Subject: 24 V motor with encoder for our film-feed unit

Hello,

We build film-feed units for a large maker of packaging machines and need a brushed 24 V DC motor with an encoder at its rear, 10,000 a year. The feed starts and stops several times a second, and it also creeps. So the shaft must turn without magnetic detents, and the rotor's inertia must stay below 110 g cm².

The motor must give 144 W at the shaft, 8,000 rpm unloaded and 0.19 N m lasting, in dry air from -20 to 65 °C. Starts take 1.6 N m for up to 50 ms, counted within the same average heating. The belt pulls sideways with 28 N, 5 mm in front of the mounting face. The brushes should last 2,000 hours.

Our aluminium plate is fixed. It has a 13 mm centring bore right through and six M3 screws on a 22 mm circle, which enter the motor by up to 4.5 mm. Allow 2.3 K/W from the motor's case to the air. The pulley needs a plain 6 mm shaft standing out 20 mm; its hub starts 3.5 mm from the face. Behind the plate the well is 41 mm across for the first 70 mm, then 55 mm across for another 30 mm, where the wiring leaves sideways. The limit on mass is 550 g.

Our H-bridge limits the current to 57 A and has the fuse and the stop circuit. We solder its wires to 2.8 x 0.8 mm tabs. The controller supplies 5 V at up to 150 mA and reads two channels of 1,024 lines and an index as RS-422 pairs, over a cable that must unplug.

Our customer reopens prices every autumn, so we aim at 60 euros a motor, with room to bring that down.

We understand that you have moulding, machining, presswork, grinding, winding and electronics assembly in house, and suppliers for castings, forgings, powder parts, magnets, springs, heat treatment and plating.

Regards,
Purchasing, feed units

The designer's answer:

**What the feed asks for**

Two load cases matter. The lasting one is 0.19 N m in 65 °C air, which is a question of heat. The short one is 1.6 N m at 57 A, which fixes the torque constant at 1.6 / 57 = 0.028 N m/A or more. At 24 V that constant gives 24 / 0.028 = 857 rad/s, or about 8,000 rpm after friction and brush drop. So speed and peak torque ask for the same winding.

**A rotor without iron**

An ordinary slotted rotor is the cheap choice. In a 40 mm body, with a 4 mm steel wall, 3 mm magnets and a 0.4 mm gap, it would be 25 mm across. At 38 mm long it weighs about 146 g, and ½ × 146 × 1.25² = 114 g cm², already over 110. Its slots also make detents.

A self-supporting copper cup has neither fault. Its 41 g turn at a mean radius of 14.4 mm: 41 × 1.44² = 85 g cm², or about 95 with disc, commutator and shaft.

The magnet could lie outside the cup. With 3.5 mm of magnet inside the same steel, the cup's mean radius would fall to about 11 mm, and a quarter of the torque arm would go. So the magnet stands still in the middle: NdFeB, 26 x 10 x 38 mm, magnetised across its diameter.

**Flux through a 40 mm body**

The 41 mm well leaves a 40 mm body. From the centre outwards come the magnet at 26 mm, 0.4 mm of air, a cup from 26.8 to 31.0 mm over its binding, 0.4 mm of air, and a steel housing bored to 31.8 mm.

I estimate that one turn links 0.85 mWb. Half of that returns through each side of the housing: 0.425 mWb / (3.98 × 51.5 mm²) = 2.1 T. Mild steel is saturated there. The well leaves next to no room for a thicker wall outwards, and a thicker wall inwards would take copper. This stays open: the torque constant must be measured, and if it falls short, the winding needs more turns of thinner wire and a new heat sum.

The front flange is aluminium because steel against the magnet's end would short-circuit flux. It also saves about 30 g.

**Turns, current and heat**

Two enamelled wires, each of 13 coils with eight turns, lie one over the other in parallel. Half of a wire's 104 turns are in series: 52 × 2 × 0.85 mWb / π = 28 mN m/A. Flat wire would pack more copper; the price aim decides for 0.45 mm round wire.

Lasting torque takes 0.19 / 0.028 = 6.8 A, say 7 A, and 7.5 A with a hot magnet. The winding has 0.2 ohm cold and 0.3 hot, so 7.5² × 0.3 = 17 W. I allow 4 W for brushes and bearings. The case then reaches 65 + 21 × 2.3 = 113 °C. With an estimated 2.2 K/W from winding to case, the winding reaches 113 + 17 × 2.2 = 150 °C. The wire is good for 155 °C, which is a thin margin.

**Feeding 57 A to a small commutator**

Straight brushes in boxes are the usual choice. Between the 14 mm track and the carrier's wall there are at most 10.5 mm. With 4 mm to wear and 5 mm left in the guide, 1.5 mm remains for a spring. So each brush is a hook that swings on a pin 13 mm from the shaft's axis, and a torsion spring beside it presses with 13 N mm / 10.95 mm = 1.2 N.

The brushes are copper-graphite, pressed and sintered like bronze. Their 4.2 x 6.8 mm faces carry 7 A at 25 A/cm², and 200 A/cm² at the peak. Thirteen copper segments are moulded into the rotor disc at root and tip.

**Poles, brushes and gaps in line**

The current must reverse in the turns where the brushes stand, at 57.4° from the line through the pivots. One 2 mm dowel keys magnet to flange, a second keys flange to housing, and a rib keys the brush carrier to the housing. All lie on one line, square to the poles.

The cup's air is 0.4 mm a side. The support tube inside the magnet has a 7.5 mm bore round the 7 mm shaft, so the shaft can stray by only 0.25 mm once the cup reaches the magnet. Until then the assembly fixture must keep the rotor central.

**Shaft and bearings**

The front 686 bearing, 13 mm across, stands 1 mm proud and fits the plate's bore directly, so no separate spigot is needed. The bearing centres are 66.5 mm apart. The 28 N belt pull puts 28 × 73 / 66.5 = 31 N on the front one, little for a bearing rated at about 1 kN.

The shaft is weakest at its 5.5 mm groove: 1,600 N mm / 32.7 mm³ = 49 MPa at the peak. Its sharp corners about double that, still below the roughly 150 MPa that annealed 420 steel bears in endless reversals. A collar swaged into this groove takes inward thrust. The rear bearing slides in the cover, where a wave washer preloads it.

**An encoder behind a hot motor**

An optical disc would give the lines, but it needs clean assembly and close alignment, which the price aim speaks against. A small magnet in a brass hub on the shaft faces a sensor chip instead. The board also carries the RS-422 driver and an eight-way socket. I expect it to reach about 105 °C, so its parts need a 125 °C grade. The JST GH socket and its plug fall short of that: they are rated to 85 °C.

**Making 10,000 a year**

Housing, flange, cover, shaft and hub are turned. In flange and cover the bearing seat and spigot are cut in one chucking, so that they run true to each other. Segments and terminals come from progressive dies, and brushes from a powder press, which wants one outline straight through. Rotor disc, brush carrier, encoder base and cap are moulded. The disc is moulded round the knurled shaft and the segments; its rim and the track are then turned with the shaft on its own journals. Bearings, magnets, dowels, screws, washers and plug are bought.

**Wiring, assembly and service**

Current runs from one tab through braid, brush and segment into the winding, and leaves through the opposite segment, brush, braid and tab. Eight thin leads leave the encoder sideways: 5 V, ground and three pairs.

The cup is wound, baked, bonded to the disc, soldered and balanced. Flange, tube and magnet are bonded together and the magnet is magnetised. The front bearing is bonded in, and the unit is pressed into the housing. The rotor slides in from the rear and the collar is swaged on. The cover goes on with its brushes pinned open through two holes. The encoder follows, held by two M2 screws.

The encoder's board can be replaced, though not the hub bonded to the shaft. The brushes cannot be replaced, because the cover is pressed and bonded.

**Check against the brief**

- 8,000 rpm: not yet shown, as 857 rad/s is 8,180 rpm before losses, on the estimated flux; to be tested, since the housing is saturated.
- 1.6 N m: open even with a cool magnet, where the same estimate leaves nothing for friction. Missed with a hot one, where 57 A gives 1.6 × 6.8 / 7.5 = 1.45 N m. More turns would cost the 8,000 rpm, so before release the buyer must either let the H-bridge give 57 × 7.5 / 6.8 = 63 A, which heats the winding by 3.7 K a peak, or accept 1.45 N m for hot starts. Neither figure has a margin, so the torque constant must first be measured with the magnet hot.
- 144 W: with 0.3 ohm in the hot winding and 0.04 in the brushes, 0.19 × (24 - 7 × 0.34) / 0.028 = 147 W by estimate. The margin is thin; to be tested.
- 0.19 N m at 65 °C: the 5 K in hand rest on an estimated 2.2 K/W, so this is to be tested. If they are used up, wire, binding and potting need a 180 °C grade. On a mount that takes no heat it would fall to about 0.15 N m. There is no temperature sensor, so the drive must hold the current to 7.5 A r.m.s. over any 4 s. That admits one full peak, as 57² × 0.05 = 162 A²s out of 7.5² × 4 = 225. A limit on the plain average would let repeated peaks burn the winding.
- 50 ms peaks: 57² × 0.3 = 975 W into 16 J/K adds 3 K each, which the 5 K in hand just cover. Several full peaks a second don't fit, as each uses up 162 / 7.5² = 2.9 s of the lasting current's heat. The buyer must state the current over a real feed cycle. Brush sparking is to be tested.
- -20 °C: to be tested.
- Detents: met, as no slotted iron turns in the magnet's field. Inertia: met, about 95 g cm².
- 28 N side load: met. The front bearing's (1,000 / 31)³ million turns last about 70,000 hours at 8,000 rpm, and the groove bends at only 28 × 3.2 / 16.3 = 5.5 MPa.
- 2,000 hours: 4 mm of wear allows 2 µm an hour; to be tested.
- Plate: met, with six M3 threads 5 mm deep. Shaft: met, 6 mm and 20 mm out; the collar ends 2.6 mm from the face.
- Well: met, 40 mm across for 70 mm, then 47.6 mm of the 55 over the tabs; it ends 88 mm behind the plate, of 100.
- Mass: met, about 475 g of the 550 allowed.
- Tabs: met, 2.8 x 0.8 mm. They are bare, so the machine must cover them.
- Encoder: 1,024 lines, index and about 100 mA by choice of parts; signals to be tested. The cable unplugs. Missed in hot air: at the lasting load the encoder runs 105 - 65 = 40 K above the air, so its 85 °C socket and plug serve only up to about 45 °C. A pair of 125 °C grade must be chosen, and the board's tongue, the base's sill and the cap's window fitted to it; the model doesn't have this yet. The cap is not dust-tight.
- 60 euros: not costed, which must be done before release. Round wire, the magnetic encoder, standard bearings and moulded-in segments serve it.

design.py (build123d, millimetres) builds the pieces and their assembly, and ends with product, the parts list, where each made piece names the folder of its shop programs. Its other words: bodies: what moves as one, the first standing still; joins: how the copies of a body hold; joints: a tree, each at 0 in the pose drawn; flexible: thin and springy; stops: copies that meet at the end of a range; springs: their two ends; cables: drawn only; order: each copy with the way it comes from, and how far; show: about six seconds of the product at work; stands: false if it is held, hung or bolted down; mounted: what a wall, door or bench holds; set: formed after fitting; in_place: wound, tied or threaded where it sits; yearly: how many are made in a year; spec: the ratings, loads, sizes and flows of such a product; drives: what moves each axis; tolerances: datums, sizes and fits that matter, by piece. Part 1 of 2:

FILE: design.py
"""Coreless DC motor, 40 x 70 mm, 24 V, with graphite brushes and a magnetic encoder."""

import math

from build123d import *


# Pieces are drawn along z, the motor's axis, which runs from the mounting face to the rear.
CLOCKING = -15
BODY_D = 40
BODY_LENGTH = 70
LEAD_IN = 0.3
DRAFT, ROOT_FILLET, GATE_ROOM = 1, 0.4, 0.5  # of mouldings; a flat leaves room for the gate's stub

# Housing: the return path of the flux
RIM_SETBACK = 0.2  # the flange alone seats on the machine
RIM_EDGE = 0.6
BAND_END = 8
WRAP_D = 39.75  # under the sleeve
GAP_BORE = 31.8
YOKE_END = 53
BRUSH_BORE = 37.8
FACE_RECESS_D = 37.1
SLEEVE_WALL = 0.1
SLEEVE_START = BAND_END + 0.3
SLEEVE_WRAP = 359.5  # degrees; the butt seam lies underneath

# Front flange
FACE_D = 37
FACE_THICK = 1.5
SPIGOT_D = GAP_BORE + 0.04  # pressed into the housing and bonded at the shoulder
SPIGOT_END = 5.5
PEDESTAL_D = 26
FLANGE_LENGTH = 10
MOUNT_HOLES, MOUNT_CIRCLE = 6, 22
MOUNT_THREAD, MOUNT_PITCH = 3, 0.5  # ISO 261 M3
MOUNT_THREAD_DEPTH, MOUNT_DRILL_DEPTH = 5, 5.9  # blind, so that no screw reaches the winding

# Ball bearings 686 ZZ, ISO 15; the front one stands proud and centres the motor
BEARING_D, BEARING_WIDTH, INNER_RING_D = 13, 5, 8.2
SEAT_D = BEARING_D + 0.02  # the front outer ring is bonded; the rear one slides under the wave washer
BEARING_PROUD = 1
FRONT_SEAT_END = BEARING_WIDTH - BEARING_PROUD
REAR_BEARING_START = 65.5  # pressed up to the shaft's shoulder
RELIEF_D, RELIEF_DEPTH = 11.4, 0.5  # shoulders touch the outer ring only
WAVE_ID, WAVE_OD, WAVE_STRIP, WAVE_FREE, WAVE_ROOM = 10.4, 12.8, 0.12, 1.6, 1  # 4 N of preload, 2 to 6 over all tolerances

# Magnet and its support tube
MAGNET_D, MAGNET_BORE, MAGNET_LENGTH = 26, 10.02, 38
TUBE_SEAT, TUBE_BORE, TUBE_START = 10, 7.5, 4.7  # the bore keeps the shaft within 0.25 while the cup slides into its gaps of 0.4
TUBE_D = TUBE_SEAT - 0.02  # bonded in flange and magnet
TUBE_LENGTH = FLANGE_LENGTH + MAGNET_LENGTH - TUBE_START

# Shaft
SHAFT_D, SHAFT_OUT = 6, 20
SHAFT_MIDDLE_D = 7  # from one bearing to the other
KNURL_START, KNURL_END = 49.5, 56  # under the rotor disc
JOURNAL_END, SHAFT_END = 73.3, 76.7
HUB_BORE = 4
TAIL_D = HUB_BORE - 0.02  # bonded in the hub
TIP_CHAMFER = 0.4
COLLAR_D, COLLAR_BORE, COLLAR_LENGTH = 8.4, 6.02, 1.6
COLLAR_MIDDLE = -BEARING_PROUD - COLLAR_LENGTH / 2
GROOVE_D, GROOVE_WIDTH = 5.5, 0.8  # the collar is swaged into it, and shears only at 5 kN

# Hexagonal winding: two wires in parallel, one mat rolled over the other, each with 13 coils between its tap loops
# A turn links 0.85 mWb, so 104 give 28 mN m/A, or 8000 rpm at 24 V; 0.2 ohm, and 0.24 with the brushes.
SEGMENTS, TURNS = 13, 8
COPPER, WIRE = 0.45, 0.5  # bare, and over its enamel and bonding coat; the four layers are pressed together and bake into one shell
SEGMENT_PITCH = 360 / SEGMENTS
CUP_BORE, CUP_FRONT = 26.8, 6.3
CUP_D = CUP_BORE + 8 * WIRE
SLANT = 16.6  # the height of a turn's pointed ends, at which its neighbours touch it
CORNER, FOLD = 0.6, 0.1  # what each bend takes of a side, and what the fold into the other layer takes off each point
RISER_FACE = 53.2
TAP_LEVEL, TAP_R = RISER_FACE + WIRE / 2, 10.4
INNER_COIL = dict(radius=(CUP_BORE + WIRE) / 2, rear=52.9, loop=0.55)
OUTER_COIL = dict(radius=(CUP_BORE + 5 * WIRE) / 2, rear=52.4, loop=1.1)  # its tap loops lie round the inner coil's
BINDING_LENGTH, BINDING_THICK = 45, 0.1

# Rotor disc and commutator, drawn from the risers' rear face
DISC_D, DISC_THICK, DISC_WEB, DISC_RIM, DISC_EDGE = CUP_BORE - 0.04, 4.5, 2.6, 1.8, 0.6
DISC_HUB_D, DISC_COLLAR_D, DISC_COLLAR = 11, 17.4, 1.6
CORE_D, CORE_TIP_D, CORE_END = 13.3, 11.4, 11.8
STOP_D, STOP_R = 1.6, 11.6  # pegs between the taps, which clock the cup
TRACK_D, BAR_WIDTH, BAR_END = 14, 2.7, 9.8
STRIP, STRIP_BEND = 0.8, 0.8  # segments and terminals
BAR_R = TRACK_D / 2 + 0.05 - STRIP  # the bar's inner face; the track is cut from its outer one
CLAW_WIDTH, CLAW_BEND, CLAW_LENGTH = 1.4, 0.65, 2  # the bar's tip is folded back into the core
RISER_FLARE, RISER_END, RISER_WIDTH = 8.2, 12.2, 3.6
POTTING_ID, POTTING_OD, POTTING_THICK = 17.8, 25.4, 0.8

# Rear cover, drawn from its rear face
COVER_LIP, COVER_THICK = 0.8, 3
COVER_SPIGOT_D = BRUSH_BORE + 0.04  # pressed into the housing and bonded at the lip
SEAT_END = REAR_BEARING_START + BEARING_WIDTH + WAVE_ROOM - BODY_LENGTH
BOSS_D, BOSS_END, SHAFT_WAY_D = 15, 2.5, 9
BUSH_HOLE, BUSH_R = 5, 15.6
STUD_HOLE, STUD_SINK_D, STUD_HEAD_D, STUD_R, STUD_ANGLE = 2.5, 5, 4, 12.5, 125
SCREW_D, SCREW_PITCH, SCREW_R, SCREW_LENGTH = 2, 0.4, 9.8, 20  # ISO 7045 M2, through the whole cover
HOLD_HOLE, HOLD_ANGLE = 1.5, 35  # two pins through here hold the brushes open while the cover goes on

# Brush carrier, drawn from the cover's inner face
CARRIER_FACE = BODY_LENGTH - COVER_THICK
CARRIER_D, CARRIER_BORE, CARRIER_FLOOR, CARRIER_WALL, CARRIER_HEIGHT = 37.4, 13.6, 1.5, 1, 11
CARRIER_FLAT = BRUSH_BORE / 2 - GATE_ROOM
POST_D, POST_HEIGHT, POST_FLOOR, PIVOT_R = 4.2, 4.4, 0.8, 13
PEG_D, PEG_HEIGHT = 2, 3
BUSH_D, BUSH_SUNK, STUD_D, SCREW_RELIEF = 4.7, 0.2, 2.3, 2.6
PLAY = 0.1  # beside mouldings

# Brushes, drawn from their pivots: 28.6 mm2 of face each, or 25 A/cm2 at the lasting current
BRUSH_THICK, BRUSH_EYE_D, BRUSH_HOLE = 6.8, 6, 2.6
BRUSH_ARM = math.sqrt(PIVOT_R**2 - (TRACK_D / 2) ** 2)  # the nose meets the track squarely
NOSE_ANGLE = math.degrees(math.acos(TRACK_D / 2 / PIVOT_R))  # the line of the magnet's poles
NOSE_WIDTH, KNEE_ANGLE, THROAT_ANGLE = 4.2, 108, 127
BACK_ANGLE = KNEE_ANGLE - math.degrees(math.acos(BRUSH_EYE_D / 2 / (BRUSH_ARM + NOSE_WIDTH / 2)))
NOTCH_R, SPRING_LEG = 0.75, 7
BRAID_D, BRAID_HOLE, BRAID_DEPTH, BRAID_ANGLE = 1.2, 1.5, 3, 118  # the braid is tamped into the brush's back
BRUSH_LIFT = 13.5
WASHER_D, WASHER_BORE, WASHER_THICK = 5, 2.2, 0.3
PIN_SEAT = CARRIER_FACE - POST_HEIGHT - WASHER_THICK  # the pin's shoulder stops on the washer
BRUSH_END_PLAY = 0.2
BRUSH_FRONT = PIN_SEAT - BRUSH_END_PLAY / 2 - BRUSH_THICK
PIN_D, PIN_JOURNAL, PIN_HEAD_D, PIN_HEAD = 2.5, BRUSH_THICK + BRUSH_END_PLAY, 4, 0.7
SHANK_D, SHANK_LENGTH, POST_HOLE = 2, 3.6, 1.98  # knurled, and pressed into the post

# Brush springs: wound 90 degrees tighter than they lie free, they give 13 N mm, or 1.2 N at the nose
SPRING_WIRE, SPRING_R, SPRING_PITCH, SPRING_PRELOAD = 0.5, 2.6, 0.56, 90
SPRING_ENTRY = 205
SPRING_EXIT = BACK_ANGLE + 2 * math.degrees(math.atan2(SPRING_LEG, SPRING_R))
SPRING_SWEEP = 4 * 360 + SPRING_ENTRY - SPRING_EXIT
SPRING_HOOK, SPRING_BEND = 5, 1
SPRING_LEVEL = CARRIER_FACE - CARRIER_FLOOR - 0.3

# Timing: magnet, flange, housing and brush carrier are keyed to each other on one line, square to the poles
KEY_LINE = NOSE_ANGLE + 90
DOWEL_D, DOWEL_LENGTH, DOWEL_PROUD, DOWEL_HOLE = 2, 4, 1.2, 1.98  # ISO 2338
MAGNET_DOWEL_R, HOUSING_DOWEL_Z = 9.5, 3.6
KEYWAY_WIDTH, KEYWAY_R, KEYWAY_END, MAGNET_KEYWAY = 2.1, 18.1, 5, 1.5
RIB_WIDTH, RIB_LENGTH, RIB_R = 2.9, 2.2, 19.7
RIB_WAY_WIDTH, RIB_WAY_START = 3, 64.3

# Terminals: solder tabs with the section 2.8 x 0.8 of DIN 46244, drawn from the cover's rear face
TAB_WIDTH, TAB_HOLE, TAB_HOLE_R, TAB_END_R = 2.8, 1.2, 21.9, 23.8
TAB_LEVEL = 1.2  # between the tab and the cover
LEG_R, FOOT_R = 15.8, 12.6  # the leg's end is clinched over the carrier's floor
FOOT_LEVEL = -COVER_THICK - CARRIER_FLOOR
CLINCH = math.pi / 2 * (STRIP_BEND + STRIP / 2) + LEG_R - STRIP / 2 - STRIP_BEND - FOOT_R
LEG_LENGTH = CLINCH - STRIP_BEND - FOOT_LEVEL  # as stamped

# Encoder, drawn from the cover's rear face
CAP_D, CAP_LENGTH, CAP_EDGE, CAP_DRAFT = 30, 18, 1.2, 0.7
CAP_WALL, CAP_GAP = 1.3, 0.4  # the rim stays off the cover, so that the screws clamp the board
CAP_BOSS_D, CAP_BOSS_ROOT_D, HEAD_ROOM_D, HEAD_SEAT = 5, 6, 4.3, 16.2
WINDOW_WIDTH, WINDOW_TOP, WINDOW_DRAFT = 16.4, 14.3, 3
SILL_R, SILL_WALL, SILL_TOP = 11.8, 1.4, 7.9  # set back under the plug, which leaves a fingertip room at its latch
BASE_D, BASE_THICK, BASE_PARTING, PILOT_BORE = CAP_D - 2 * CAP_WALL - 2 * PLAY, 2.2, 1, BOSS_D + PLAY
BASE_FLAT = CAP_D / 2 - CAP_WALL - GATE_ROOM
PILLAR_D, PILLAR_BORE, PILLAR_HEIGHT = 4.8, 2.2, 12.4
KEY_R, KEY_ANGLE, KEY_POST_D, KEY_D = 10.6, 36, 3, 1.4  # the board goes on one way only
BOARD_D, BOARD_THICK, BOARD_HOLE, KEY_HOLE = 25.8, 1.6, 2.2, 1.6
TONGUE_END, TONGUE_WIDTH = 13, 14.5  # carries the socket out into the window
HUB_D, HUB_LENGTH = 8, 6.2
TARGET_D, TARGET_THICK, TARGET_POCKET_D = 6, 2.5, 6.05  # the encoder's magnet
SOCKET_MOUTH, SOCKET_SIZE = 12.2, (4.05, 13.25, 4.25)  # JST GH, 8 ways, side entry
PLUG_SIZE, PLUG_NOSE, PLUG_PITCH, LATCH_SIZE = (3.1, 11.25, 3.35), (2.6, 10, 2.8), 1.25, (2.6, 4, 0.8)
LABEL_START, LABEL_WIDTH, LABEL_WRAP, LABEL_THICK = 7.5, 8, 108, 0.1
LABEL_R = CAP_D / 2 - 0.05
LEAD_D = 1

ON_BASE = (Align.CENTER, Align.CENTER, Align.MIN)


def polar(radius, angle, z=0):
    return Vector(radius * math.cos(math.radians(angle)), radius * math.sin(math.radians(angle)), z)


def lean(height, angle=DRAFT):
    """What a drafted wall moves over its height."""
    return height * math.tan(math.radians(angle))


def half_section(*corners):
    """The section of a round piece, from its corners as (diameter, z)."""
    with BuildSketch(Plane.XZ) as section:
        with BuildLine():
            Polyline(*[(d / 2, z) for d, z in corners], close=True)
        make_face()
    return section.sketch


def rims(piece, *corners):
    """The circular edges at these corners (diameter, z)."""
    circles = piece.edges().filter_by(GeomType.CIRCLE)
    return [e for e in circles for d, z in corners if abs(e.radius - d / 2) < 1e-3 and (e.arc_center - Vector(0, 0, z)).length < 1e-3]


def roots(piece, z):
    """The inside corners where posts stand on a moulding's floor at this height."""
    return [e for e in piece.edges().filter_by_position(Axis.Z, z - 1e-3, z + 1e-3) if e.is_closed and (e.arc_center - Vector(0, 0, z)).length > 1]


def arcs_through(stations):
    """A wire's centre line: two tangent arcs, or a straight, from each station (point, direction) to the next."""
    arcs = []
    for (start, leaving), (end, arriving) in zip(stations, stations[1:]):
        chord, spread = end - start, 2 * (1 - leaving.dot(arriving))
        if spread < 1e-9:
            arcs.append(Edge.make_line(start, end))
            continue
        along = chord.dot(leaving + arriving)
        arm = chord.dot(chord) / (math.sqrt(along**2 + spread * chord.dot(chord)) + along)
        middle = (start + end + (leaving - arriving) * arm) / 2
        arcs.append(Edge.make_tangent_arc(start, leaving, middle))
        arcs.append(Edge.make_tangent_arc(middle, arcs[-1] % 1, end))
    return arcs


def make_housing():
    end = BODY_LENGTH - COVER_LIP
    with BuildPart() as housing:
        revolve(half_section(
            (FACE_RECESS_D, RIM_SETBACK), (BODY_D, RIM_SETBACK), (BODY_D, BAND_END), (WRAP_D, BAND_END), (WRAP_D, end),
            (BRUSH_BORE, end), (BRUSH_BORE, YOKE_END), (GAP_BORE, YOKE_END), (GAP_BORE, FACE_THICK), (FACE_RECESS_D, FACE_THICK)), Axis.Z)
        fillet(rims(housing, (BODY_D, RIM_SETBACK)), RIM_EDGE)
        chamfer(rims(housing, (GAP_BORE, FACE_THICK), (GAP_BORE, YOKE_END)), 2 * LEAD_IN)
        with BuildSketch(Plane.XY.offset(FACE_THICK)):
            with PolarLocations(KEYWAY_R / 2, 1, KEY_LINE):
                SlotOverall(KEYWAY_R, KEYWAY_WIDTH)
        extrude(amount=KEYWAY_END - FACE_THICK, mode=Mode.SUBTRACT)
        with Locations((0, 0, RIB_WAY_START)), PolarLocations(BODY_D / 2, 1, KEY_LINE):
            Box(BODY_D - GAP_BORE, RIB_WAY_WIDTH, end - RIB_WAY_START, align=ON_BASE, mode=Mode.SUBTRACT)
    return housing.part


def make_sleeve():
    inside = BODY_D - 2 * SLEEVE_WALL
    with BuildPart() as sleeve:
        length = BODY_LENGTH - SLEEVE_START
        revolve(half_section((inside, 0), (BODY_D, 0), (BODY_D, length), (inside, length)), Axis.Z, SLEEVE_WRAP)
    return sleeve.part


def dowel_places():
    """The planes from which the flange's two dowels stand out: the spigot's side, and the magnet's seat."""
    return Plane(polar(SPIGOT_D / 2, KEY_LINE, HOUSING_DOWEL_Z), z_dir=polar(1, KEY_LINE)), Plane(polar(MAGNET_DOWEL_R, KEY_LINE, FLANGE_LENGTH))


def make_front_flange():
    relief_end = FRONT_SEAT_END + RELIEF_DEPTH
    with BuildPart() as flange:
        revolve(half_section(
            (SEAT_D, 0), (FACE_D, 0), (FACE_D, FACE_THICK), (SPIGOT_D, FACE_THICK), (SPIGOT_D, SPIGOT_END),
            (PEDESTAL_D, SPIGOT_END), (PEDESTAL_D, FLANGE_LENGTH), (TUBE_SEAT, FLANGE_LENGTH), (TUBE_SEAT, relief_end),
            (RELIEF_D, relief_end), (RELIEF_D, FRONT_SEAT_END), (SEAT_D, FRONT_SEAT_END)), Axis.Z)
        chamfer(rims(flange, (SEAT_D, 0), (FACE_D, FACE_THICK), (SPIGOT_D, SPIGOT_END), (TUBE_SEAT, FLANGE_LENGTH)), LEAD_IN)
        core = MOUNT_THREAD - MOUNT_PITCH
        with PolarLocations(MOUNT_CIRCLE / 2, MOUNT_HOLES):
            Cylinder(MOUNT_THREAD / 2, MOUNT_THREAD_DEPTH, align=ON_BASE, mode=Mode.SUBTRACT)
            Cylinder(core / 2, MOUNT_DRILL_DEPTH, align=ON_BASE, mode=Mode.SUBTRACT)
            with Locations((0, 0, MOUNT_DRILL_DEPTH)):
                Cone(core / 2, 0, lean(core / 2, 20), align=ON_BASE, mode=Mode.SUBTRACT)
        with Locations(*dowel_places()):
            Hole(DOWEL_HOLE / 2, DOWEL_LENGTH - DOWEL_PROUD)
    return flange.part


def make_timing_dowel():
    with BuildPart() as dowel:
        Cylinder(DOWEL_D / 2, DOWEL_LENGTH, align=ON_BASE)
        chamfer(dowel.edges().filter_by(GeomType.CIRCLE), DOWEL_D / 10)
    return dowel.part


def make_support_tube():
    with BuildPart() as tube:
        Cylinder(TUBE_D / 2, TUBE_LENGTH, align=ON_BASE)
        Hole(TUBE_BORE / 2)
        chamfer(rims(tube, (TUBE_D, 0), (TUBE_D, TUBE_LENGTH), (TUBE_BORE, 0), (TUBE_BORE, TUBE_LENGTH)), LEAD_IN)
    return tube.part


def make_stator_magnet():
    """Two poles across the diameter. The keyway, square to its grain, sets them on the line through the brushes' noses, where the turns commutate."""
    with BuildPart() as magnet:
        Cylinder(MAGNET_D / 2, MAGNET_LENGTH, align=ON_BASE)
        Hole(MAGNET_BORE / 2)
        chamfer(magnet.edges().filter_by(GeomType.CIRCLE), LEAD_IN)
        with PolarLocations(MAGNET_DOWEL_R, 1, KEY_LINE):
            Box(MAGNET_D / 2, KEYWAY_WIDTH, MAGNET_KEYWAY, align=ON_BASE, mode=Mode.SUBTRACT)
    return magnet.part


def make_shaft():
    near, far = COLLAR_MIDDLE - GROOVE_WIDTH / 2, COLLAR_MIDDLE + GROOVE_WIDTH / 2
    with BuildPart() as shaft:
        revolve(half_section(
            (0, -SHAFT_OUT), (SHAFT_D, -SHAFT_OUT), (SHAFT_D, near), (GROOVE_D, near), (GROOVE_D, far), (SHAFT_D, far),
            (SHAFT_D, FRONT_SEAT_END), (SHAFT_MIDDLE_D, FRONT_SEAT_END), (SHAFT_MIDDLE_D, REAR_BEARING_START), (SHAFT_D, REAR_BEARING_START),
            (SHAFT_D, JOURNAL_END), (TAIL_D, JOURNAL_END), (TAIL_D, SHAFT_END), (0, SHAFT_END)), Axis.Z)
        chamfer(rims(shaft, (SHAFT_D, -SHAFT_OUT), (SHAFT_D, JOURNAL_END), (TAIL_D, SHAFT_END)), TIP_CHAMFER)
    return shaft.part


def collar_blank_d():
    """Before swaging, the collar's outside holds the metal that will fill the shaft's groove."""
    return round(math.sqrt(COLLAR_D**2 + (COLLAR_BORE**2 - GROOVE_D**2) * GROOVE_WIDTH / COLLAR_LENGTH), 2)


def make_shaft_collar(swaged=True):
    """Held against the bearing's inner ring and swaged into the shaft's groove; it takes the inward thrust."""
    outside = COLLAR_D if swaged else collar_blank_d()
    with BuildPart() as collar:
        Cylinder(outside / 2, COLLAR_LENGTH)
        Hole(COLLAR_BORE / 2)
        chamfer(rims(collar, (outside, -COLLAR_LENGTH / 2), (outside, COLLAR_LENGTH / 2)), LEAD_IN)
        if swaged:
            Cylinder(COLLAR_BORE / 2, GROOVE_WIDTH)
            Hole(GROOVE_D / 2)
    return collar.part


def make_bearing_inner_ring():
    with BuildPart() as ring:
        Cylinder(INNER_RING_D / 2, BEARING_WIDTH, align=ON_BASE)
        Hole(SHAFT_D / 2)
    return ring.part


def make_bearing_outer_ring():
    """With its two shields, which lie a little below the faces."""
    shield_d, shield_depth = 11.6, 0.3
    with BuildPart() as ring:
        Cylinder(BEARING_D / 2, BEARING_WIDTH, align=ON_BASE)
        chamfer(ring.edges().filter_by(GeomType.CIRCLE), 0.15)
        Hole(INNER_RING_D / 2 + 0.05)
        with Locations((0, 0, 0), (0, 0, BEARING_WIDTH)):
            Cylinder(shield_d / 2, 2 * shield_depth, mode=Mode.SUBTRACT)
    return ring.part


def make_wave_washer():
    """Three waves, drawn at their free height."""
    height = (WAVE_FREE - WAVE_STRIP) / 2
    waves = [Edge.make_spline([polar(d / 2, a, height * (1 - math.cos(math.radians(3 * a)))) for a in range(0, 360, 15)], periodic=True)
             for d in (WAVE_ID, WAVE_OD)]
    with BuildPart() as washer:
        add(Solid.extrude(Face.make_surface_from_curves(*waves), (0, 0, WAVE_STRIP)))
    return washer.part


def coil_path(radius, rear, loop):
    """Eight turns, from the tip of one tap loop to the tip of the next, where the wire runs on unbroken into the next coil.

    The wire is wound turn beside turn on a six-sided mandrel, drawn off, pressed flat and rolled up. So each turn is a hexagon that lies on
    the one before like a roof tile, with one half in the lower layer and the other in the upper. No turn passes through another."""
    pitch = SEGMENT_PITCH / TURNS

    def side(r, start, end):
        """Stations along one side of a hexagon, between two corners (angle, z)."""
        across, rise = r * math.radians(end[0] - start[0]), end[1] - start[1]
        bend = CORNER / math.hypot(across, rise)
        places = [(start[0] + (end[0] - start[0]) * t, start[1] + rise * t) for t in ((bend, 0.5, 1 - bend) if across else (bend, 1 - bend))]
        return [(polar(r, angle, z), polar(across, angle + 90, rise).normalized()) for angle, z in places]

    def tap(r, riser, hand):
        """Half a loop, bent in from the cup's edge to lie on a riser; hand is 1 where the wire arrives, and -1 where it leaves."""
        angle = riser + hand * (TAP_LEVEL - rear) * 90 / SLANT
        return [(polar(r - CORNER, angle, TAP_LEVEL), polar(-hand, angle)),
                (polar(TAP_R, riser, TAP_LEVEL) + polar(loop * hand, riser + 90), polar(-hand, riser)),
                (polar(TAP_R - loop, riser, TAP_LEVEL), polar(-1, riser + 90))][::hand]

    stations = tap(radius, 0, -1)
    for turn in range(TURNS):
        tip = turn * pitch
        out, back = tip + pitch / 4 + 90, tip + pitch * 3 / 4 - 90
        corners = [(tip, rear), (out, rear - SLANT), (out, CUP_FRONT + SLANT), (tip + pitch / 2, CUP_FRONT),
                   (back, CUP_FRONT + SLANT), (back, rear - SLANT), (tip + pitch, rear)]
        for layer, (angle, z), inward in ((0, corners[3], 1), (1, corners[6], -1)):
            for k in range(3 * layer, 3 * layer + 3):
                stations += side(radius + WIRE * layer, corners[k], corners[k + 1])
            stations.append((polar(radius + WIRE / 2, angle, z + inward * FOLD), polar(inward, angle - 45)))
    return arcs_through(stations[:-1] + tap(radius + WIRE, SEGMENT_PITCH, 1))


def coil(**sizes):
    path = coil_path(**sizes)
    with BuildPart() as winding:
        with BuildSketch(Plane(path[0] @ 0, z_dir=path[0] % 0)):
            Circle(WIRE / 2)
        sweep(path=Wire(path))
    return winding.part


def make_inner_winding_coil():
    return coil(**INNER_COIL)


def make_outer_winding_coil():
    return coil(**OUTER_COIL)


def make_winding_binding():
    """Wrapped over the cup's whole length, and cured with it in a sizing die."""
    with BuildPart() as binding:
        Cylinder(CUP_D / 2 + BINDING_THICK, BINDING_LENGTH, align=ON_BASE)
        Hole(CUP_D / 2)
    return binding.part


def make_commutator_segment(turned=True):
    """An L of copper: the bar lies along the shaft, the riser on the disc. The disc's collar holds the bar's root, and a claw its tip."""
    outside, fold = BAR_R + STRIP, BAR_R - CLAW_BEND
    with BuildPart() as segment:
        with BuildSketch(Plane.XZ) as side:
            Polygon((BAR_R, -STRIP), (RISER_END, -STRIP), (RISER_END, 0), (outside, 0), (outside, BAR_END), (BAR_R, BAR_END), align=None)
            fillet(side.vertices().sort_by_distance((BAR_R, -STRIP))[0], STRIP_BEND + STRIP)
            fillet(side.vertices().sort_by_distance((outside, 0))[0], STRIP_BEND)
        extrude(amount=RISER_WIDTH, both=True)
        with BuildSketch():
            with BuildLine():
                Polyline((0, 0), (0, BAR_WIDTH / 2), (RISER_FLARE, BAR_WIDTH / 2), (TAP_R, RISER_WIDTH / 2), (RISER_END, RISER_WIDTH / 2), (RISER_END, 0), close=True)
            make_face()
            mirror(about=Plane.XZ)
        extrude(amount=BAR_END, both=True, mode=Mode.INTERSECT)
        with BuildSketch(Plane.XZ):
            with Locations((fold, BAR_END)):
                Circle(CLAW_BEND + STRIP)
                Circle(CLAW_BEND, mode=Mode.SUBTRACT)
                Rectangle(TRACK_D, TRACK_D, align=(Align.CENTER, Align.MAX), mode=Mode.SUBTRACT)
            with Locations((fold - CLAW_BEND, BAR_END)):
                Rectangle(STRIP, CLAW_LENGTH, align=Align.MAX)
        extrude(amount=CLAW_WIDTH / 2, both=True)
        if turned:
            revolve(half_section((TRACK_D, DISC_COLLAR), (DISC_D, DISC_COLLAR), (DISC_D, CORE_END), (TRACK_D, CORE_END)), Axis.Z, mode=Mode.SUBTRACT)
    return segment.part


def disc_inserts():
    """What stands in the mould of the rotor disc: the shaft, and the 13 segments as stamped."""
    segment = make_commutator_segment(turned=False)
    return [Pos(0, 0, -RISER_FACE) * make_shaft(), *[Rot(0, 0, k * SEGMENT_PITCH) * segment for k in range(SEGMENTS)]]


def make_rotor_disc(stock=0):
    """Carries the cup on its rim, which is turned true together with the track. Its collar and core bury the segments' roots and claws."""
    skirt, step = DISC_THICK - DISC_WEB, BAR_END + CLAW_BEND + ROOT_FILLET
    rim, rim_inside = DISC_D + 2 * stock, DISC_D - 2 * DISC_RIM
    inserts = disc_inserts()
    with BuildPart() as disc:
        revolve(half_section(
            (0, -DISC_THICK), (DISC_HUB_D, -DISC_THICK), (DISC_HUB_D + skirt, -DISC_WEB), (rim_inside - skirt, -DISC_WEB),
            (rim_inside, -DISC_THICK), (rim + stock, -DISC_THICK), (rim, -DISC_EDGE - stock),
            (DISC_D - 2 * DISC_EDGE, 0), (DISC_COLLAR_D, 0), (DISC_COLLAR_D - DISC_COLLAR, DISC_COLLAR), (CORE_D, DISC_COLLAR),
            (CORE_D - 2 * lean(step - DISC_COLLAR, 0.6), step), (CORE_TIP_D, step), (CORE_TIP_D, CORE_END), (0, CORE_END)), Axis.Z)
        fillet(rims(disc, (DISC_HUB_D + skirt, -DISC_WEB), (rim_inside - skirt, -DISC_WEB)), 2 * ROOT_FILLET)
        with PolarLocations(STOP_R, SEGMENTS, SEGMENT_PITCH / 2):
            Cylinder(STOP_D / 2, POTTING_THICK, align=ON_BASE)
        add(inserts, mode=Mode.SUBTRACT)
    return disc.part


def make_potting():
    """Epoxy cast over the soldered taps."""
    with BuildPart() as potting:
        Cylinder(POTTING_OD / 2, POTTING_THICK, align=ON_BASE)
        Hole(POTTING_ID / 2)
        with PolarLocations(TAP_R, SEGMENTS):
            Box(TAP_R, RISER_WIDTH, WIRE, align=ON_BASE, mode=Mode.SUBTRACT)
        with PolarLocations(STOP_R, SEGMENTS, SEGMENT_PITCH / 2):
            Hole(STOP_D / 2)
    return potting.part


def make_rear_cover():
    """Its boss holds the wave washer behind the rear bearing, and centres the encoder."""
    with BuildPart() as cover:
        revolve(half_section(
            (SHAFT_WAY_D, BOSS_END), (BOSS_D, BOSS_END), (BOSS_D, 0), (WRAP_D, 0), (WRAP_D, -COVER_LIP), (COVER_SPIGOT_D, -COVER_LIP),
            (COVER_SPIGOT_D, -COVER_THICK), (SEAT_D, -COVER_THICK), (SEAT_D, SEAT_END), (SHAFT_WAY_D, SEAT_END)), Axis.Z)
        chamfer(rims(cover, (SEAT_D, -COVER_THICK), (COVER_SPIGOT_D, -COVER_THICK), (BOSS_D, BOSS_END)), LEAD_IN)
        with PolarLocations(BUSH_R, 2, 90):
            Hole(BUSH_HOLE / 2, COVER_THICK)
        with PolarLocations(SCREW_R, 2, 90):
            Hole(SCREW_D / 2, COVER_THICK)
        with PolarLocations(SCREW_R, 2, HOLD_ANGLE):
            Hole(HOLD_HOLE / 2, COVER_THICK)
        with PolarLocations(STUD_R, 2, STUD_ANGLE):
            CounterSinkHole(STUD_HOLE / 2, STUD_SINK_D / 2, COVER_THICK, 90)
    return cover.part


def make_brush_carrier(staked=True):
    """Its two studs are hot-staked into the cover's countersinks, and its rib keys it to the housing.

    Its bushes insulate the terminals, and rise to a saddle under each tab."""
    stud_r, head_r = STUD_D / 2, STUD_HEAD_D / 2
    head, stud = head_r - stud_r, COVER_THICK - (STUD_SINK_D - STUD_HEAD_D) / 2
    spring_stop = polar(PIVOT_R, 0) + polar(SPRING_R + (SPRING_WIRE + PEG_D) / 2, SPRING_ENTRY) + polar(SPRING_LEG - 1, SPRING_ENTRY + 90)
    top = CARRIER_D - 2 * lean(CARRIER_HEIGHT)
    floor = top - 2 * CARRIER_WALL - 2 * lean(CARRIER_HEIGHT)
    saddle_r, saddle, bush = LEG_R + STRIP / 2 + PLAY, COVER_THICK + TAB_LEVEL, COVER_THICK - BUSH_SUNK
    slot_r = LEG_R - STRIP / 2 - PLAY
    with BuildPart() as carrier:
        revolve(half_section(
            (CARRIER_BORE, 0), (CARRIER_D, 0), (top, -CARRIER_HEIGHT), (top - 2 * CARRIER_WALL, -CARRIER_HEIGHT),
            (floor, -CARRIER_FLOOR), (CARRIER_BORE + 2 * lean(CARRIER_FLOOR), -CARRIER_FLOOR)), Axis.Z)
        fillet(rims(carrier, (floor, -CARRIER_FLOOR)), ROOT_FILLET)
        split(bisect_by=Plane((CARRIER_FLAT, 0, 0), z_dir=(-1, 0, lean(1, CAP_DRAFT))))
        with BuildSketch(Plane.XY.offset(-CARRIER_FLOOR)):
            with PolarLocations(PIVOT_R, 2):
                Circle(POST_D / 2)
        extrude(amount=CARRIER_FLOOR - POST_HEIGHT, taper=DRAFT)
        with BuildSketch(Plane.XY.offset(-CARRIER_FLOOR)):
            with Locations(spring_stop, -spring_stop):
                Circle(PEG_D / 2)
        extrude(amount=CARRIER_FLOOR - PEG_HEIGHT)
        fillet(roots(carrier, -CARRIER_FLOOR), ROOT_FILLET)
        with Locations((0, 0, -POST_HEIGHT)), PolarLocations(PIVOT_R, 2):
            Cylinder(POST_HOLE / 2, POST_HEIGHT - POST_FLOOR, align=ON_BASE, mode=Mode.SUBTRACT)
        with PolarLocations(RIB_R, 1, KEY_LINE):
            Box(RIB_R - top / 2, RIB_WIDTH, RIB_LENGTH, align=(Align.MAX, Align.CENTER, Align.MAX))
        chamfer(carrier.faces().filter_by_position(Axis.Z, -RIB_LENGTH - 1e-3, 1e-3 - RIB_LENGTH).filter_by(Axis.Z).edges().sort_by(SortBy.LENGTH)[:2], LEAD_IN)
        with PolarLocations(BUSH_R, 2, 90):
            Cone(BUSH_D / 2, BUSH_D / 2 - lean(saddle), saddle, align=ON_BASE)
        with BuildSketch(Plane.YZ):
            Polygon((0, bush), (saddle_r, bush), (saddle_r, saddle - STRIP_BEND), (saddle_r + STRIP_BEND, saddle), (0, saddle), align=None)
            mirror(about=Plane.YZ)
        extrude(amount=BUSH_D, both=True, mode=Mode.SUBTRACT)
        with BuildSketch(Plane.YZ):
            Polygon((slot_r - STRIP / 2, -CARRIER_FLOOR), (saddle_r, -CARRIER_FLOOR), (saddle_r, bush), (slot_r, bush), (slot_r, STRIP / 2 - CARRIER_FLOOR), align=None)
            mirror(about=Plane.YZ)
        extrude(amount=TAB_WIDTH / 2 + PLAY, both=True, mode=Mode.SUBTRACT)
        with PolarLocations(SCREW_R, 2, 90):
            Hole(SCREW_RELIEF / 2, CARRIER_FLOOR)
        with PolarLocations(SCREW_R, 2, HOLD_ANGLE):
            Hole(HOLD_HOLE / 2, CARRIER_FLOOR)
        with PolarLocations(STUD_R, 2, STUD_ANGLE):
            if staked:
                Cylinder(stud_r, stud, align=ON_BASE)
                with Locations((0, 0, stud - head)):
                    Cone(stud_r, head_r, head, align=ON_BASE)
            else:
                upset = head * (head_r**2 + head_r * stud_r + stud_r**2) / (3 * stud_r**2)
                Cylinder(stud_r, stud - head + upset, align=ON_BASE)
    return carrier.part


def brush_outline():
    """A hook round the pivot: the nose is an arc about it, so it wears evenly."""
    outer, inner = BRUSH_ARM + NOSE_WIDTH / 2, BRUSH_ARM - NOSE_WIDTH / 2
    knee, throat, eye = polar(outer, KNEE_ANGLE), polar(inner, THROAT_ANGLE), BRUSH_EYE_D / 2
    with BuildSketch() as outline:
        with BuildLine():
            RadiusArc(polar(outer, 170), knee, outer)
            Line(knee, polar(eye, BACK_ANGLE))
            ThreePointArc(polar(eye, BACK_ANGLE), polar(eye, -90), polar(eye, 180))
            Line(polar(eye, 180), throat)
            RadiusArc(throat, polar(inner, 170), -inner)
            Line(polar(inner, 170), polar(outer, 170))
        make_face()
        fillet([outline.vertices().sort_by_distance(corner)[0] for corner in (knee, throat)], 1.2)
        with Locations((-PIVOT_R, 0)):
            Circle(TRACK_D / 2, mode=Mode.SUBTRACT)
        with Locations(polar(eye, BACK_ANGLE) + polar(SPRING_LEG, BACK_ANGLE + 90)):
            Circle(NOTCH_R, mode=Mode.SUBTRACT)
    return outline.sketch


def braid_root():
    """Where the braid leaves the brush's back, outward; 4 mm of wear still leaves it 2 mm off the track."""
    return Plane(polar(BRUSH_ARM + NOSE_WIDTH / 2, BRAID_ANGLE, BRUSH_THICK / 2), z_dir=polar(1, BRAID_ANGLE))


def make_brush():
    with BuildPart() as brush:
        extrude(brush_outline(), BRUSH_THICK, dir=(0, 0, 1))
        Hole(BRUSH_HOLE / 2)
        with Locations(braid_root()):
            Hole(BRAID_HOLE / 2, BRAID_DEPTH)
    return brush.part


def make_pivot_pin():
    """Drawn from its shoulder, which sets the brush's end play."""
    top = -PIN_JOURNAL - PIN_HEAD
    with BuildPart() as pin:
        revolve(half_section(
            (0, top), (PIN_HEAD_D, top), (PIN_HEAD_D, -PIN_JOURNAL), (PIN_D, -PIN_JOURNAL), (PIN_D, 0), (SHANK_D, 0),
            (SHANK_D, SHANK_LENGTH), (0, SHANK_LENGTH)), Axis.Z)
        chamfer(rims(pin, (SHANK_D, SHANK_LENGTH), (PIN_HEAD_D, top)), LEAD_IN)
    return pin.part


def make_brush_washer():
    with BuildPart() as washer:
        Cylinder(WASHER_D / 2, WASHER_THICK, align=ON_BASE)
        Hole(WASHER_BORE / 2)
    return washer.part


def spring_ends():
    """The tip of the leg on the carrier's peg, and that of the hook in the brush's notch."""
    drop = SPRING_PITCH * SPRING_SWEEP / 360
    return (polar(SPRING_R, SPRING_ENTRY) + polar(SPRING_LEG, SPRING_ENTRY + 90),
            polar(SPRING_R, SPRING_EXIT, -drop - SPRING_HOOK) + polar(SPRING_LEG, SPRING_EXIT - 90))


def make_brush_spring():
    fixed, hook = spring_ends()
    steps = 8
    stations = []
    for k in range(steps + 1):
        turned = SPRING_SWEEP * k / steps
        slope = 0 if k in (0, steps) else -SPRING_PITCH / (2 * math.pi * SPRING_R)
        stations.append((polar(SPRING_R, SPRING_ENTRY - turned, -SPRING_PITCH * turned / 360), polar(1, SPRING_ENTRY - turned - 90, slope).normalized()))
    with BuildPart() as spring:
        with BuildLine() as path:
            Line(fixed, stations[0][0])
            add(arcs_through(stations))
            FilletPolyline(stations[-1][0], hook + Vector(0, 0, SPRING_HOOK), hook, radius=SPRING_BEND)
        with BuildSketch(Plane(fixed, z_dir=stations[0][1])):
            Circle(SPRING_WIRE / 2)
        sweep(path=path.wire())
    return spring.part


def make_terminal(clinched=True):
    """The leg goes through the carrier's bush. The tab lies on the saddle outside, and the clinched foot on the floor inside."""
    inside, outside, top, sole = LEG_R - STRIP / 2, LEG_R + STRIP / 2, TAB_LEVEL + STRIP, FOOT_LEVEL - STRIP
    end = [(inside, FOOT_LEVEL), (FOOT_R, FOOT_LEVEL), (FOOT_R, sole), (outside, sole)] if clinched else [(inside, -LEG_LENGTH), (outside, -LEG_LENGTH)]
    bends = [((outside, TAB_LEVEL), (inside, top)), ((inside, FOOT_LEVEL), (outside, sole))][:1 + clinched]
    with BuildPart() as terminal:
        with BuildSketch(Plane.XZ) as side:
            Polygon(*end, (outside, TAB_LEVEL), (TAB_END_R, TAB_LEVEL), (TAB_END_R, top), (inside, top), align=None)
            for inner, outer in bends:
                fillet(side.vertices().sort_by_distance(inner)[0], STRIP_BEND)
                fillet(side.vertices().sort_by_distance(outer)[0], STRIP_BEND + STRIP)
        extrude(amount=TAB_WIDTH / 2, both=True)
        with BuildSketch():
            SlotOverall(2 * TAB_END_R, TAB_WIDTH)
        extrude(amount=LEG_LENGTH, both=True, mode=Mode.INTERSECT)
        with Locations((TAB_HOLE_R, 0, top)):
            Hole(TAB_HOLE / 2)
    return terminal.part


def make_encoder_hub():
    pocket = HUB_LENGTH - TARGET_THICK
    with BuildPart() as hub:
        revolve(half_section(
            (HUB_BORE, 0), (HUB_D, 0), (HUB_D, HUB_LENGTH), (TARGET_POCKET_D, HUB_LENGTH), (TARGET_POCKET_D, pocket), (HUB_BORE, pocket)), Axis.Z)
        chamfer(rims(hub, (HUB_BORE, 0), (HUB_D, 0), (HUB_D, HUB_LENGTH)), LEAD_IN)
    return hub.part


def make_encoder_magnet():
    with BuildPart() as magnet:
        Cylinder(TARGET_D / 2, TARGET_THICK, align=ON_BASE)
        chamfer(magnet.edges().filter_by(GeomType.CIRCLE), 0.15)
    return magnet.part


def window_outline(top, play=0):
    """The notch in the cap's wall for the plug, seen from the side."""
    foot = WINDOW_WIDTH / 2 - play
    head = foot - lean(top - BASE_PARTING, WINDOW_DRAFT)
    with BuildSketch(Plane.YZ) as outline:
        Polygon((-foot, 0), (foot, 0), (foot, BASE_PARTING), (head, top), (-head, top), (-foot, BASE_PARTING), align=None)
    return outline.sketch


def make_encoder_base():
    """Carries the board. The cover's boss centres it, its rim centres the cap, and its sill shuts the cap's notch under the socket."""
    slope, back = lean(SILL_TOP - BASE_THICK), SILL_WALL - SILL_R
    with BuildPart() as base:
        with BuildSketch(Plane.XZ):
            Polygon((-SILL_R, 0), (back, 0), (back, BASE_THICK), (back - slope, SILL_TOP), (slope - SILL_R, SILL_TOP), (-SILL_R, BASE_THICK), align=None)
        extrude(amount=CAP_D, both=True)
        extrude(window_outline(SILL_TOP, PLAY), CAP_D, dir=(-1, 0, 0), mode=Mode.INTERSECT)
        revolve(half_section((0, 0), (BASE_D, 0), (BASE_D, BASE_THICK - LEAD_IN), (BASE_D - 2 * LEAD_IN, BASE_THICK), (0, BASE_THICK)), Axis.Z)
        split(bisect_by=Plane.YZ.offset(BASE_FLAT), keep=Keep.BOTTOM)
        with BuildSketch(Plane.XY.offset(BASE_THICK)):
            with PolarLocations(SCREW_R, 2, 90):
                Circle(PILLAR_D / 2)
            with Locations(polar(KEY_R, KEY_ANGLE)):
                Circle(KEY_POST_D / 2)
        extrude(amount=PILLAR_HEIGHT - BASE_THICK, taper=DRAFT)
        fillet(roots(base, BASE_THICK), ROOT_FILLET)
        revolve(half_section((0, 0), (PILOT_BORE + 2 * LEAD_IN, 0), (PILOT_BORE, LEAD_IN), (PILOT_BORE, BOSS_END + LEAD_IN), (0, BOSS_END + PILOT_BORE)),
                Axis.Z, mode=Mode.SUBTRACT)
        with Locations(polar(KEY_R, KEY_ANGLE, PILLAR_HEIGHT)):
            Cylinder(KEY_D / 2, BOARD_THICK, align=ON_BASE)
        with PolarLocations(SCREW_R, 2, 90):
            Hole(PILLAR_BORE / 2)
        with Locations((0, 0, BASE_PARTING)), PolarLocations(SCREW_R, 2, 90):
            depth = PILLAR_HEIGHT - BASE_PARTING
            Cone(PILLAR_BORE / 2, PILLAR_BORE / 2 + lean(depth, CAP_DRAFT), depth, align=ON_BASE, mode=Mode.SUBTRACT)
    return base.part


def make_encoder_board():
    """Its parts are on top, which faces the motor."""
    with BuildPart() as board:
        with BuildSketch():
            Circle(BOARD_D / 2)
            Rectangle(TONGUE_END, TONGUE_WIDTH, align=(Align.MAX, Align.CENTER))
            with PolarLocations(SCREW_R, 2, 90):
                Circle(BOARD_HOLE / 2, mode=Mode.SUBTRACT)
            with Locations(polar(KEY_R, -KEY_ANGLE)):
                Circle(KEY_HOLE / 2, mode=Mode.SUBTRACT)
        extrude(amount=BOARD_THICK)
    return board.part


def make_encoder_socket():
    with BuildPart() as socket:
        Box(*SOCKET_SIZE, align=(Align.MIN, Align.CENTER, Align.MIN))
        with Locations((0, 0, 0.5)):
            Box(*PLUG_NOSE, align=(Align.MIN, Align.CENTER, Align.MIN), mode=Mode.SUBTRACT)
            with Locations((0, PLUG_NOSE[1] / 2, 0)):
                Box(PLUG_NOSE[0], 0.6, 0.6, align=(Align.MIN, Align.MAX, Align.MIN))
    return socket.part


def make_encoder_plug():
    with BuildPart() as plug:
        Box(*PLUG_SIZE, align=(Align.MAX, Align.CENTER, Align.MIN))
        with Locations((-PLUG_SIZE[0], 0, PLUG_SIZE[2])):
            Box(*LATCH_SIZE, align=(Align.MIN, Align.CENTER, Align.MIN))
        with Locations((0, 0, 0.4)):
            Box(*PLUG_NOSE, align=(Align.MIN, Align.CENTER, Align.MIN))
            with Locations((0, PLUG_NOSE[1] / 2, 0)):
                Box(PLUG_NOSE[0], 0.6, 0.6, align=(Align.MIN, Align.MAX, Align.MIN), mode=Mode.SUBTRACT)
    return plug.part


def make_board_screw():
    with BuildPart() as screw:
        Cylinder(SCREW_D, 1.6, align=ON_BASE)
        fillet(screw.edges().sort_by(Axis.Z)[-1], 0.8)
        Cylinder(SCREW_D / 2, SCREW_LENGTH, align=(Align.CENTER, Align.CENTER, Align.MAX))
        with Locations((0, 0, 1.6)):
            Box(2, 0.5, 2, mode=Mode.SUBTRACT)
            Box(0.5, 2, 2, mode=Mode.SUBTRACT)
    return screw.part


def make_encoder_cap():
    """Its two bosses bear on the board, over the base's pillars; the screws' heads lie sunk in its roof."""
    inside, roof, board = CAP_D - 2 * CAP_WALL, CAP_LENGTH - CAP_WALL, PILLAR_HEIGHT + BOARD_THICK
    top, inside_top = CAP_D - 2 * lean(CAP_LENGTH, CAP_DRAFT), inside - 2 * lean(roof, CAP_DRAFT)
    with BuildPart() as cap:
        revolve(half_section((inside, CAP_GAP), (CAP_D, CAP_GAP), (top, CAP_LENGTH), (0, CAP_LENGTH), (0, roof), (inside_top, roof)), Axis.Z)
        fillet(rims(cap, (top, CAP_LENGTH)), CAP_EDGE)
        fillet(rims(cap, (inside_top, roof)), 0.5)
        with Locations((0, 0, board)), PolarLocations(SCREW_R, 2, 90):
            Cone(CAP_BOSS_D / 2, CAP_BOSS_ROOT_D / 2, roof - board, align=ON_BASE)
        with Locations((0, 0, CAP_LENGTH)), PolarLocations(SCREW_R, 2, 90):
            CounterBoreHole(PILLAR_BORE / 2, HEAD_ROOM_D / 2, CAP_LENGTH - HEAD_SEAT)
        extrude(window_outline(WINDOW_TOP), CAP_D, dir=(-1, 0, 0), mode=Mode.SUBTRACT)
    return cap.part


def make_label():
    inside, outside = 2 * LABEL_R, 2 * (LABEL_R + LABEL_THICK)
    with BuildPart() as label:
        revolve(half_section((inside, 0), (outside, 0), (outside, LABEL_WIDTH), (inside, LABEL_WIDTH)), Axis.Z, LABEL_WRAP)
    return label.part


AXIS_HEIGHT = (TAB_END_R - TAB_WIDTH / 2) * math.cos(math.radians(CLOCKING)) + TAB_WIDTH / 2
MOTOR = Pos(0, 0, AXIS_HEIGHT) * Rot(-90, 0, 0) * Rot(0, 0, CLOCKING)
REARWARD, FORWARD = [0, 1, 0], [0, -1, 0]
SIDES = (0, 180)
BOARD_BACK = BODY_LENGTH + PILLAR_HEIGHT + BOARD_THICK


def at(z, angle=0, radius=0):
    """A place in the motor: so far behind the mounting face, turned about the axis and moved out from it."""
    return MOTOR * Rot(0, 0, angle) * Pos(radius, 0, z)


def point(place, *xyz):
    return list((place * Pos(*xyz)).position)


def way(place, *xyz):
    return list((place * Pos(*xyz)).position - place.position)

BOARD = at(BOARD_BACK) * Rot(180, 0, 0)
SOCKET = BOARD * Pos(-SOCKET_MOUTH, 0, BOARD_THICK)
PLUG = SOCKET * Pos(0, 0, 0.1)

if __name__ == "__main__":
    inner_ring, outer_ring = make_bearing_inner_ring(), make_bearing_outer_ring()
    inner_coil, outer_coil, segment = make_inner_winding_coil(), make_outer_winding_coil(), make_commutator_segment()
    brush, pin, washer, spring = make_brush(), make_pivot_pin(), make_brush_washer(), make_brush_spring()
    terminal, screw, dowel = make_terminal(), make_board_screw(), make_timing_dowel()
    bearings = (at(-BEARING_PROUD), at(REAR_BEARING_START))
    assembly = Compound(children=[
        at(0) * make_housing(),  # Housing-1
        at(SLEEVE_START, 105) * make_sleeve(),  # Sleeve-1
        at(0) * make_front_flange(),  # Front flange-1
        *[at(0) * place.offset(DOWEL_PROUD - DOWEL_LENGTH).location * dowel for place in dowel_places()],  # Timing dowel
        at(TUBE_START) * make_support_tube(),  # Support tube-1
        at(FLANGE_LENGTH) * make_stator_magnet(),  # Stator magnet-1
        *[place * outer_ring for place in bearings],  # Bearing outer ring
        *[place * inner_ring for place in bearings],  # Bearing inner ring
        at(REAR_BEARING_START + BEARING_WIDTH + (WAVE_ROOM - WAVE_FREE) / 2) * make_wave_washer(),  # Wave washer-1
        at(0) * make_shaft(),  # Shaft-1
        at(COLLAR_MIDDLE) * make_shaft_collar(),  # Shaft collar-1
        at(RISER_FACE) * make_rotor_disc(),  # Rotor disc-1
        *[at(RISER_FACE, k * SEGMENT_PITCH) * segment for k in range(SEGMENTS)],  # Commutator segment
        *[at(0, k * SEGMENT_PITCH) * inner_coil for k in range(SEGMENTS)],  # Inner winding coil
        *[at(0, k * SEGMENT_PITCH) * outer_coil for k in range(SEGMENTS)],  # Outer winding coil
        at(CUP_FRONT) * make_winding_binding(),  # Winding binding-1
        at(RISER_FACE) * make_potting(),  # Potting-1
        at(BODY_LENGTH) * make_rear_cover(),  # Rear cover-1
        at(CARRIER_FACE) * make_brush_carrier(),  # Brush carrier-1
        *[at(BRUSH_FRONT, side, PIVOT_R) * brush for side in SIDES],  # Brush
        *[at(PIN_SEAT, side, PIVOT_R) * pin for side in SIDES],  # Pivot pin
        *[at(PIN_SEAT, side, PIVOT_R) * washer for side in SIDES],  # Brush washer
        *[at(SPRING_LEVEL, side, PIVOT_R) * spring for side in SIDES],  # Brush spring
        *[at(BODY_LENGTH, side + 90) * terminal for side in SIDES],  # Terminal
        at(JOURNAL_END) * make_encoder_hub(),  # Encoder hub-1
        at(JOURNAL_END + HUB_LENGTH - TARGET_THICK) * make_encoder_magnet(),  # Encoder magnet-1
        at(BODY_LENGTH) * make_encoder_base(),  # Encoder base-1
        BOARD * make_encoder_board(),  # Encoder board-1
        SOCKET * make_encoder_socket(),  # Encoder socket-1
        PLUG * make_encoder_plug(),  # Encoder plug-1
        *[at(BODY_LENGTH + HEAD_SEAT, side + 90, SCREW_R) * screw for side in SIDES],  # Board screw, thread lock
        at(BODY_LENGTH) * make_encoder_cap(),  # Encoder cap-1
        at(BODY_LENGTH + LABEL_START, -90 - LABEL_WRAP / 2) * make_label(),  # Label-1
    ])


def copies(name, count):
    return [f"{name}-{k + 1}" for k in range(count)]


BARS = copies("Commutator segment", SEGMENTS)
INNER_CUP, OUTER_CUP = copies("Inner winding coil", SEGMENTS), copies("Outer winding coil", SEGMENTS)
CUP = [*INNER_CUP, *OUTER_CUP, "Winding binding-1"]
BRUSH_GEAR = [(k + 1, side) for k, side in enumerate(SIDES)]

# Encoder leads, in the order of the plug's ways: colour, where each passes the body, and its free end
LEADS = [
    ("#5a3226", (-33, 46, 29), (-37, 29, 34)),  # Z
    ("#e8b550", (-35, 44, 28), (-40, 24, 33)),  # /Z
    ("#6f6a18", (-37, 42, 28), (-39, 22, 32)),  # B
    ("#e6d23c", (-39, 40, 27), (-43, 20, 31)),  # /B
    ("#8a3a26", (-42, 38, 26), (-46, 21, 28)),  # A
    ("#4f9aa8", (-46, 34, 23), (-51, 21, 23)),  # /A
    ("#1c1a16", (-52, 30, 16), (-55, 19, 19)),  # ground
    ("#d03a44", (-52, 28, 13), (-55, 17, 17)),  # 5 V
]


def lead(number, colour, passing, end):
    across = ((len(LEADS) - 1) / 2 - number) * PLUG_PITCH
    out = way(PLUG, -1, 0, 0)
    return {"d": LEAD_D, "finish": f"{colour} plastic", "through": [
        ["stator", point(PLUG, -PLUG_SIZE[0], across, 1.8), out],
        ["stator", point(PLUG, -PLUG_SIZE[0] - 3, across, 1.8), out],
        ["stator", list(passing), [-0.3, -1, 0.1]],
        ["stator", list(end), [-0.2, -1, 0.3]]]}


def braid(number, side):
    """Tamped into the brush's back; it runs along the carrier's wall, with slack for lift and wear, and is soldered on its terminal's foot."""
    pivot, root = at(BRUSH_FRONT, side, PIVOT_R), braid_root()
    loop, foot = at(BRUSH_FRONT + BRUSH_THICK / 2 + 1, side + 77, LEG_R - 0.5), at(BODY_LENGTH + FOOT_LEVEL - STRIP, side + 90, FOOT_R + 1)
    return {"d": BRAID_D, "finish": "copper", "through": [
        [f"brush {number}", point(pivot, root.origin), way(pivot, root.z_dir)],
        ["stator", point(loop, 0, 0, 0), way(loop, 0, 1, 0.5)],
        ["stator", point(foot, 0, 0, 0), REARWARD]]}


product = {
    "name": "Coreless brushed DC motor 40 x 70 mm, 24 V, with encoder",
    "yearly": 10000,
    "pieces": {
        "Housing": {"folder": "housing", "material": "mild steel S235", "finish": "blackened steel"},
        "Sleeve": {"folder": "sleeve", "material": "PET", "finish": "#1d1f20 plastic", "flexible": True},
        "Front flange": {"folder": "front_flange", "material": "aluminium 6061-T6", "finish": "aluminium"},
        "Support tube": {"folder": "support_tube", "material": "mild steel S235", "finish": "steel"},
        "Stator magnet": {"bought": "NdFeB ring magnet N48SH 26 x 10 x 38 with a keyway, two poles across the diameter, ground within 0.02, nickel plated",
                          "material": "NdFeB", "finish": "nickel", "grams": 129},
        "Timing dowel": {"bought": f"ISO2338 {DOWEL_D}x{DOWEL_LENGTH}"},
        "Bearing outer ring": {"bought": "BEARING 686", "finish": "chrome"},
        "Bearing inner ring": {"bought": "BEARING 686", "finish": "chrome"},
        "Wave washer": {"bought": "wave spring washer 10.4 x 12.8 x 0.12, 1.6 high, for bearing preload", "material": "spring steel", "finish": "steel", "flexible": True, "grams": 0.05},
        "Shaft": {"folder": "shaft", "material": "stainless steel 420", "finish": "stainless steel"},
        "Shaft collar": {"folder": "shaft_collar", "material": "stainless steel 304", "finish": "stainless steel", "set": True},
        "Rotor disc": {"folder": "rotor_disc", "material": "PPS-GF40", "finish": "#4a3a2c plastic"},
        "Commutator segment": {"folder": "commutator_segment", "material": "copper", "finish": "copper"},
        # Each set of 13 coils is one uncut wire, drawn from tap to tap; it is limp until it is baked into the stiff cup
        "Inner winding coil": {"folder": "inner_winding_coil", "material": "copper", "finish": "copper", "flexible": True},
        "Outer winding coil": {"folder": "outer_winding_coil", "material": "copper", "finish": "copper", "flexible": True},
        "Winding binding": {"bought": "epoxy glass prepreg tape 45 x 0.1, class F", "material": "fabric", "finish": "#d9c36a plastic", "flexible": True, "grams": 0.6},
        "Potting": {"bought": "epoxy potting resin, class F", "material": "resin", "finish": "#2f5d46 plastic", "grams": 0.3},
        "Rear cover": {"folder": "rear_cover", "material": "mild steel S235", "finish": "blackened steel"},
        "Brush carrier": {"folder": "brush_carrier", "material": "PBT-GF30 V0", "finish": "black plastic", "set": True},
        "Brush": {"folder": "brush", "material": "sintered bronze", "finish": "dark bronze"},
        "Pivot pin": {"folder": "pivot_pin", "material": "stainless steel 304", "finish": "stainless steel"},
        "Brush washer": {"bought": "NYLON M2"},
        "Brush spring": {"folder": "brush_spring", "material": "stainless spring steel 301", "finish": "stainless steel", "flexible": True},
        "Terminal": {"folder": "terminal", "material": "brass C260", "finish": "brass", "set": True},
        "Encoder hub": {"folder": "encoder_hub", "material": "brass C360", "finish": "brass"},
        "Encoder magnet": {"bought": "NdFeB disc magnet N35SH 6 x 2.5, magnetised across the diameter", "material": "NdFeB", "finish": "nickel", "grams": 0.5},
        "Encoder base": {"folder": "encoder_base", "material": "PBT-GF30", "finish": "black plastic"},
        "Encoder board": {"folder": "encoder_board", "material": "FR4", "finish": "green plastic"},
        "Encoder socket": {"bought": "JST GH socket SM08B-GHS-TB, 8 ways, 1 A", "material": "PA6", "finish": "white plastic", "grams": 0.3},
        "Encoder plug": {"bought": "JST GH plug GHR-08V-S with eight crimped leads AWG 26", "material": "PA6", "finish": "white plastic", "grams": 2},
        "Board screw, thread lock": {"bought": f"ISO7045 M{SCREW_D}x{SCREW_LENGTH}"},  # through cap, board and base; 0.05 N m, or 15 MPa under the head
        "Encoder cap": {"folder": "encoder_cap", "material": "PBT-GF30", "finish": "#1d1f20 plastic"},
        "Label": {"folder": "label", "material": "PET", "finish": "white plastic", "flexible": True},
    },
    "bodies": {
        "stator": ["Housing-1"],
        "rotor": ["Shaft-1", "Rotor disc-1", *BARS, *CUP, "Potting-1",
                  *copies("Bearing inner ring", 2), "Shaft collar-1", "Encoder hub-1", "Encoder magnet-1"],
        **{f"brush {k}": [f"Brush-{k}"] for k, _ in BRUSH_GEAR},
    },
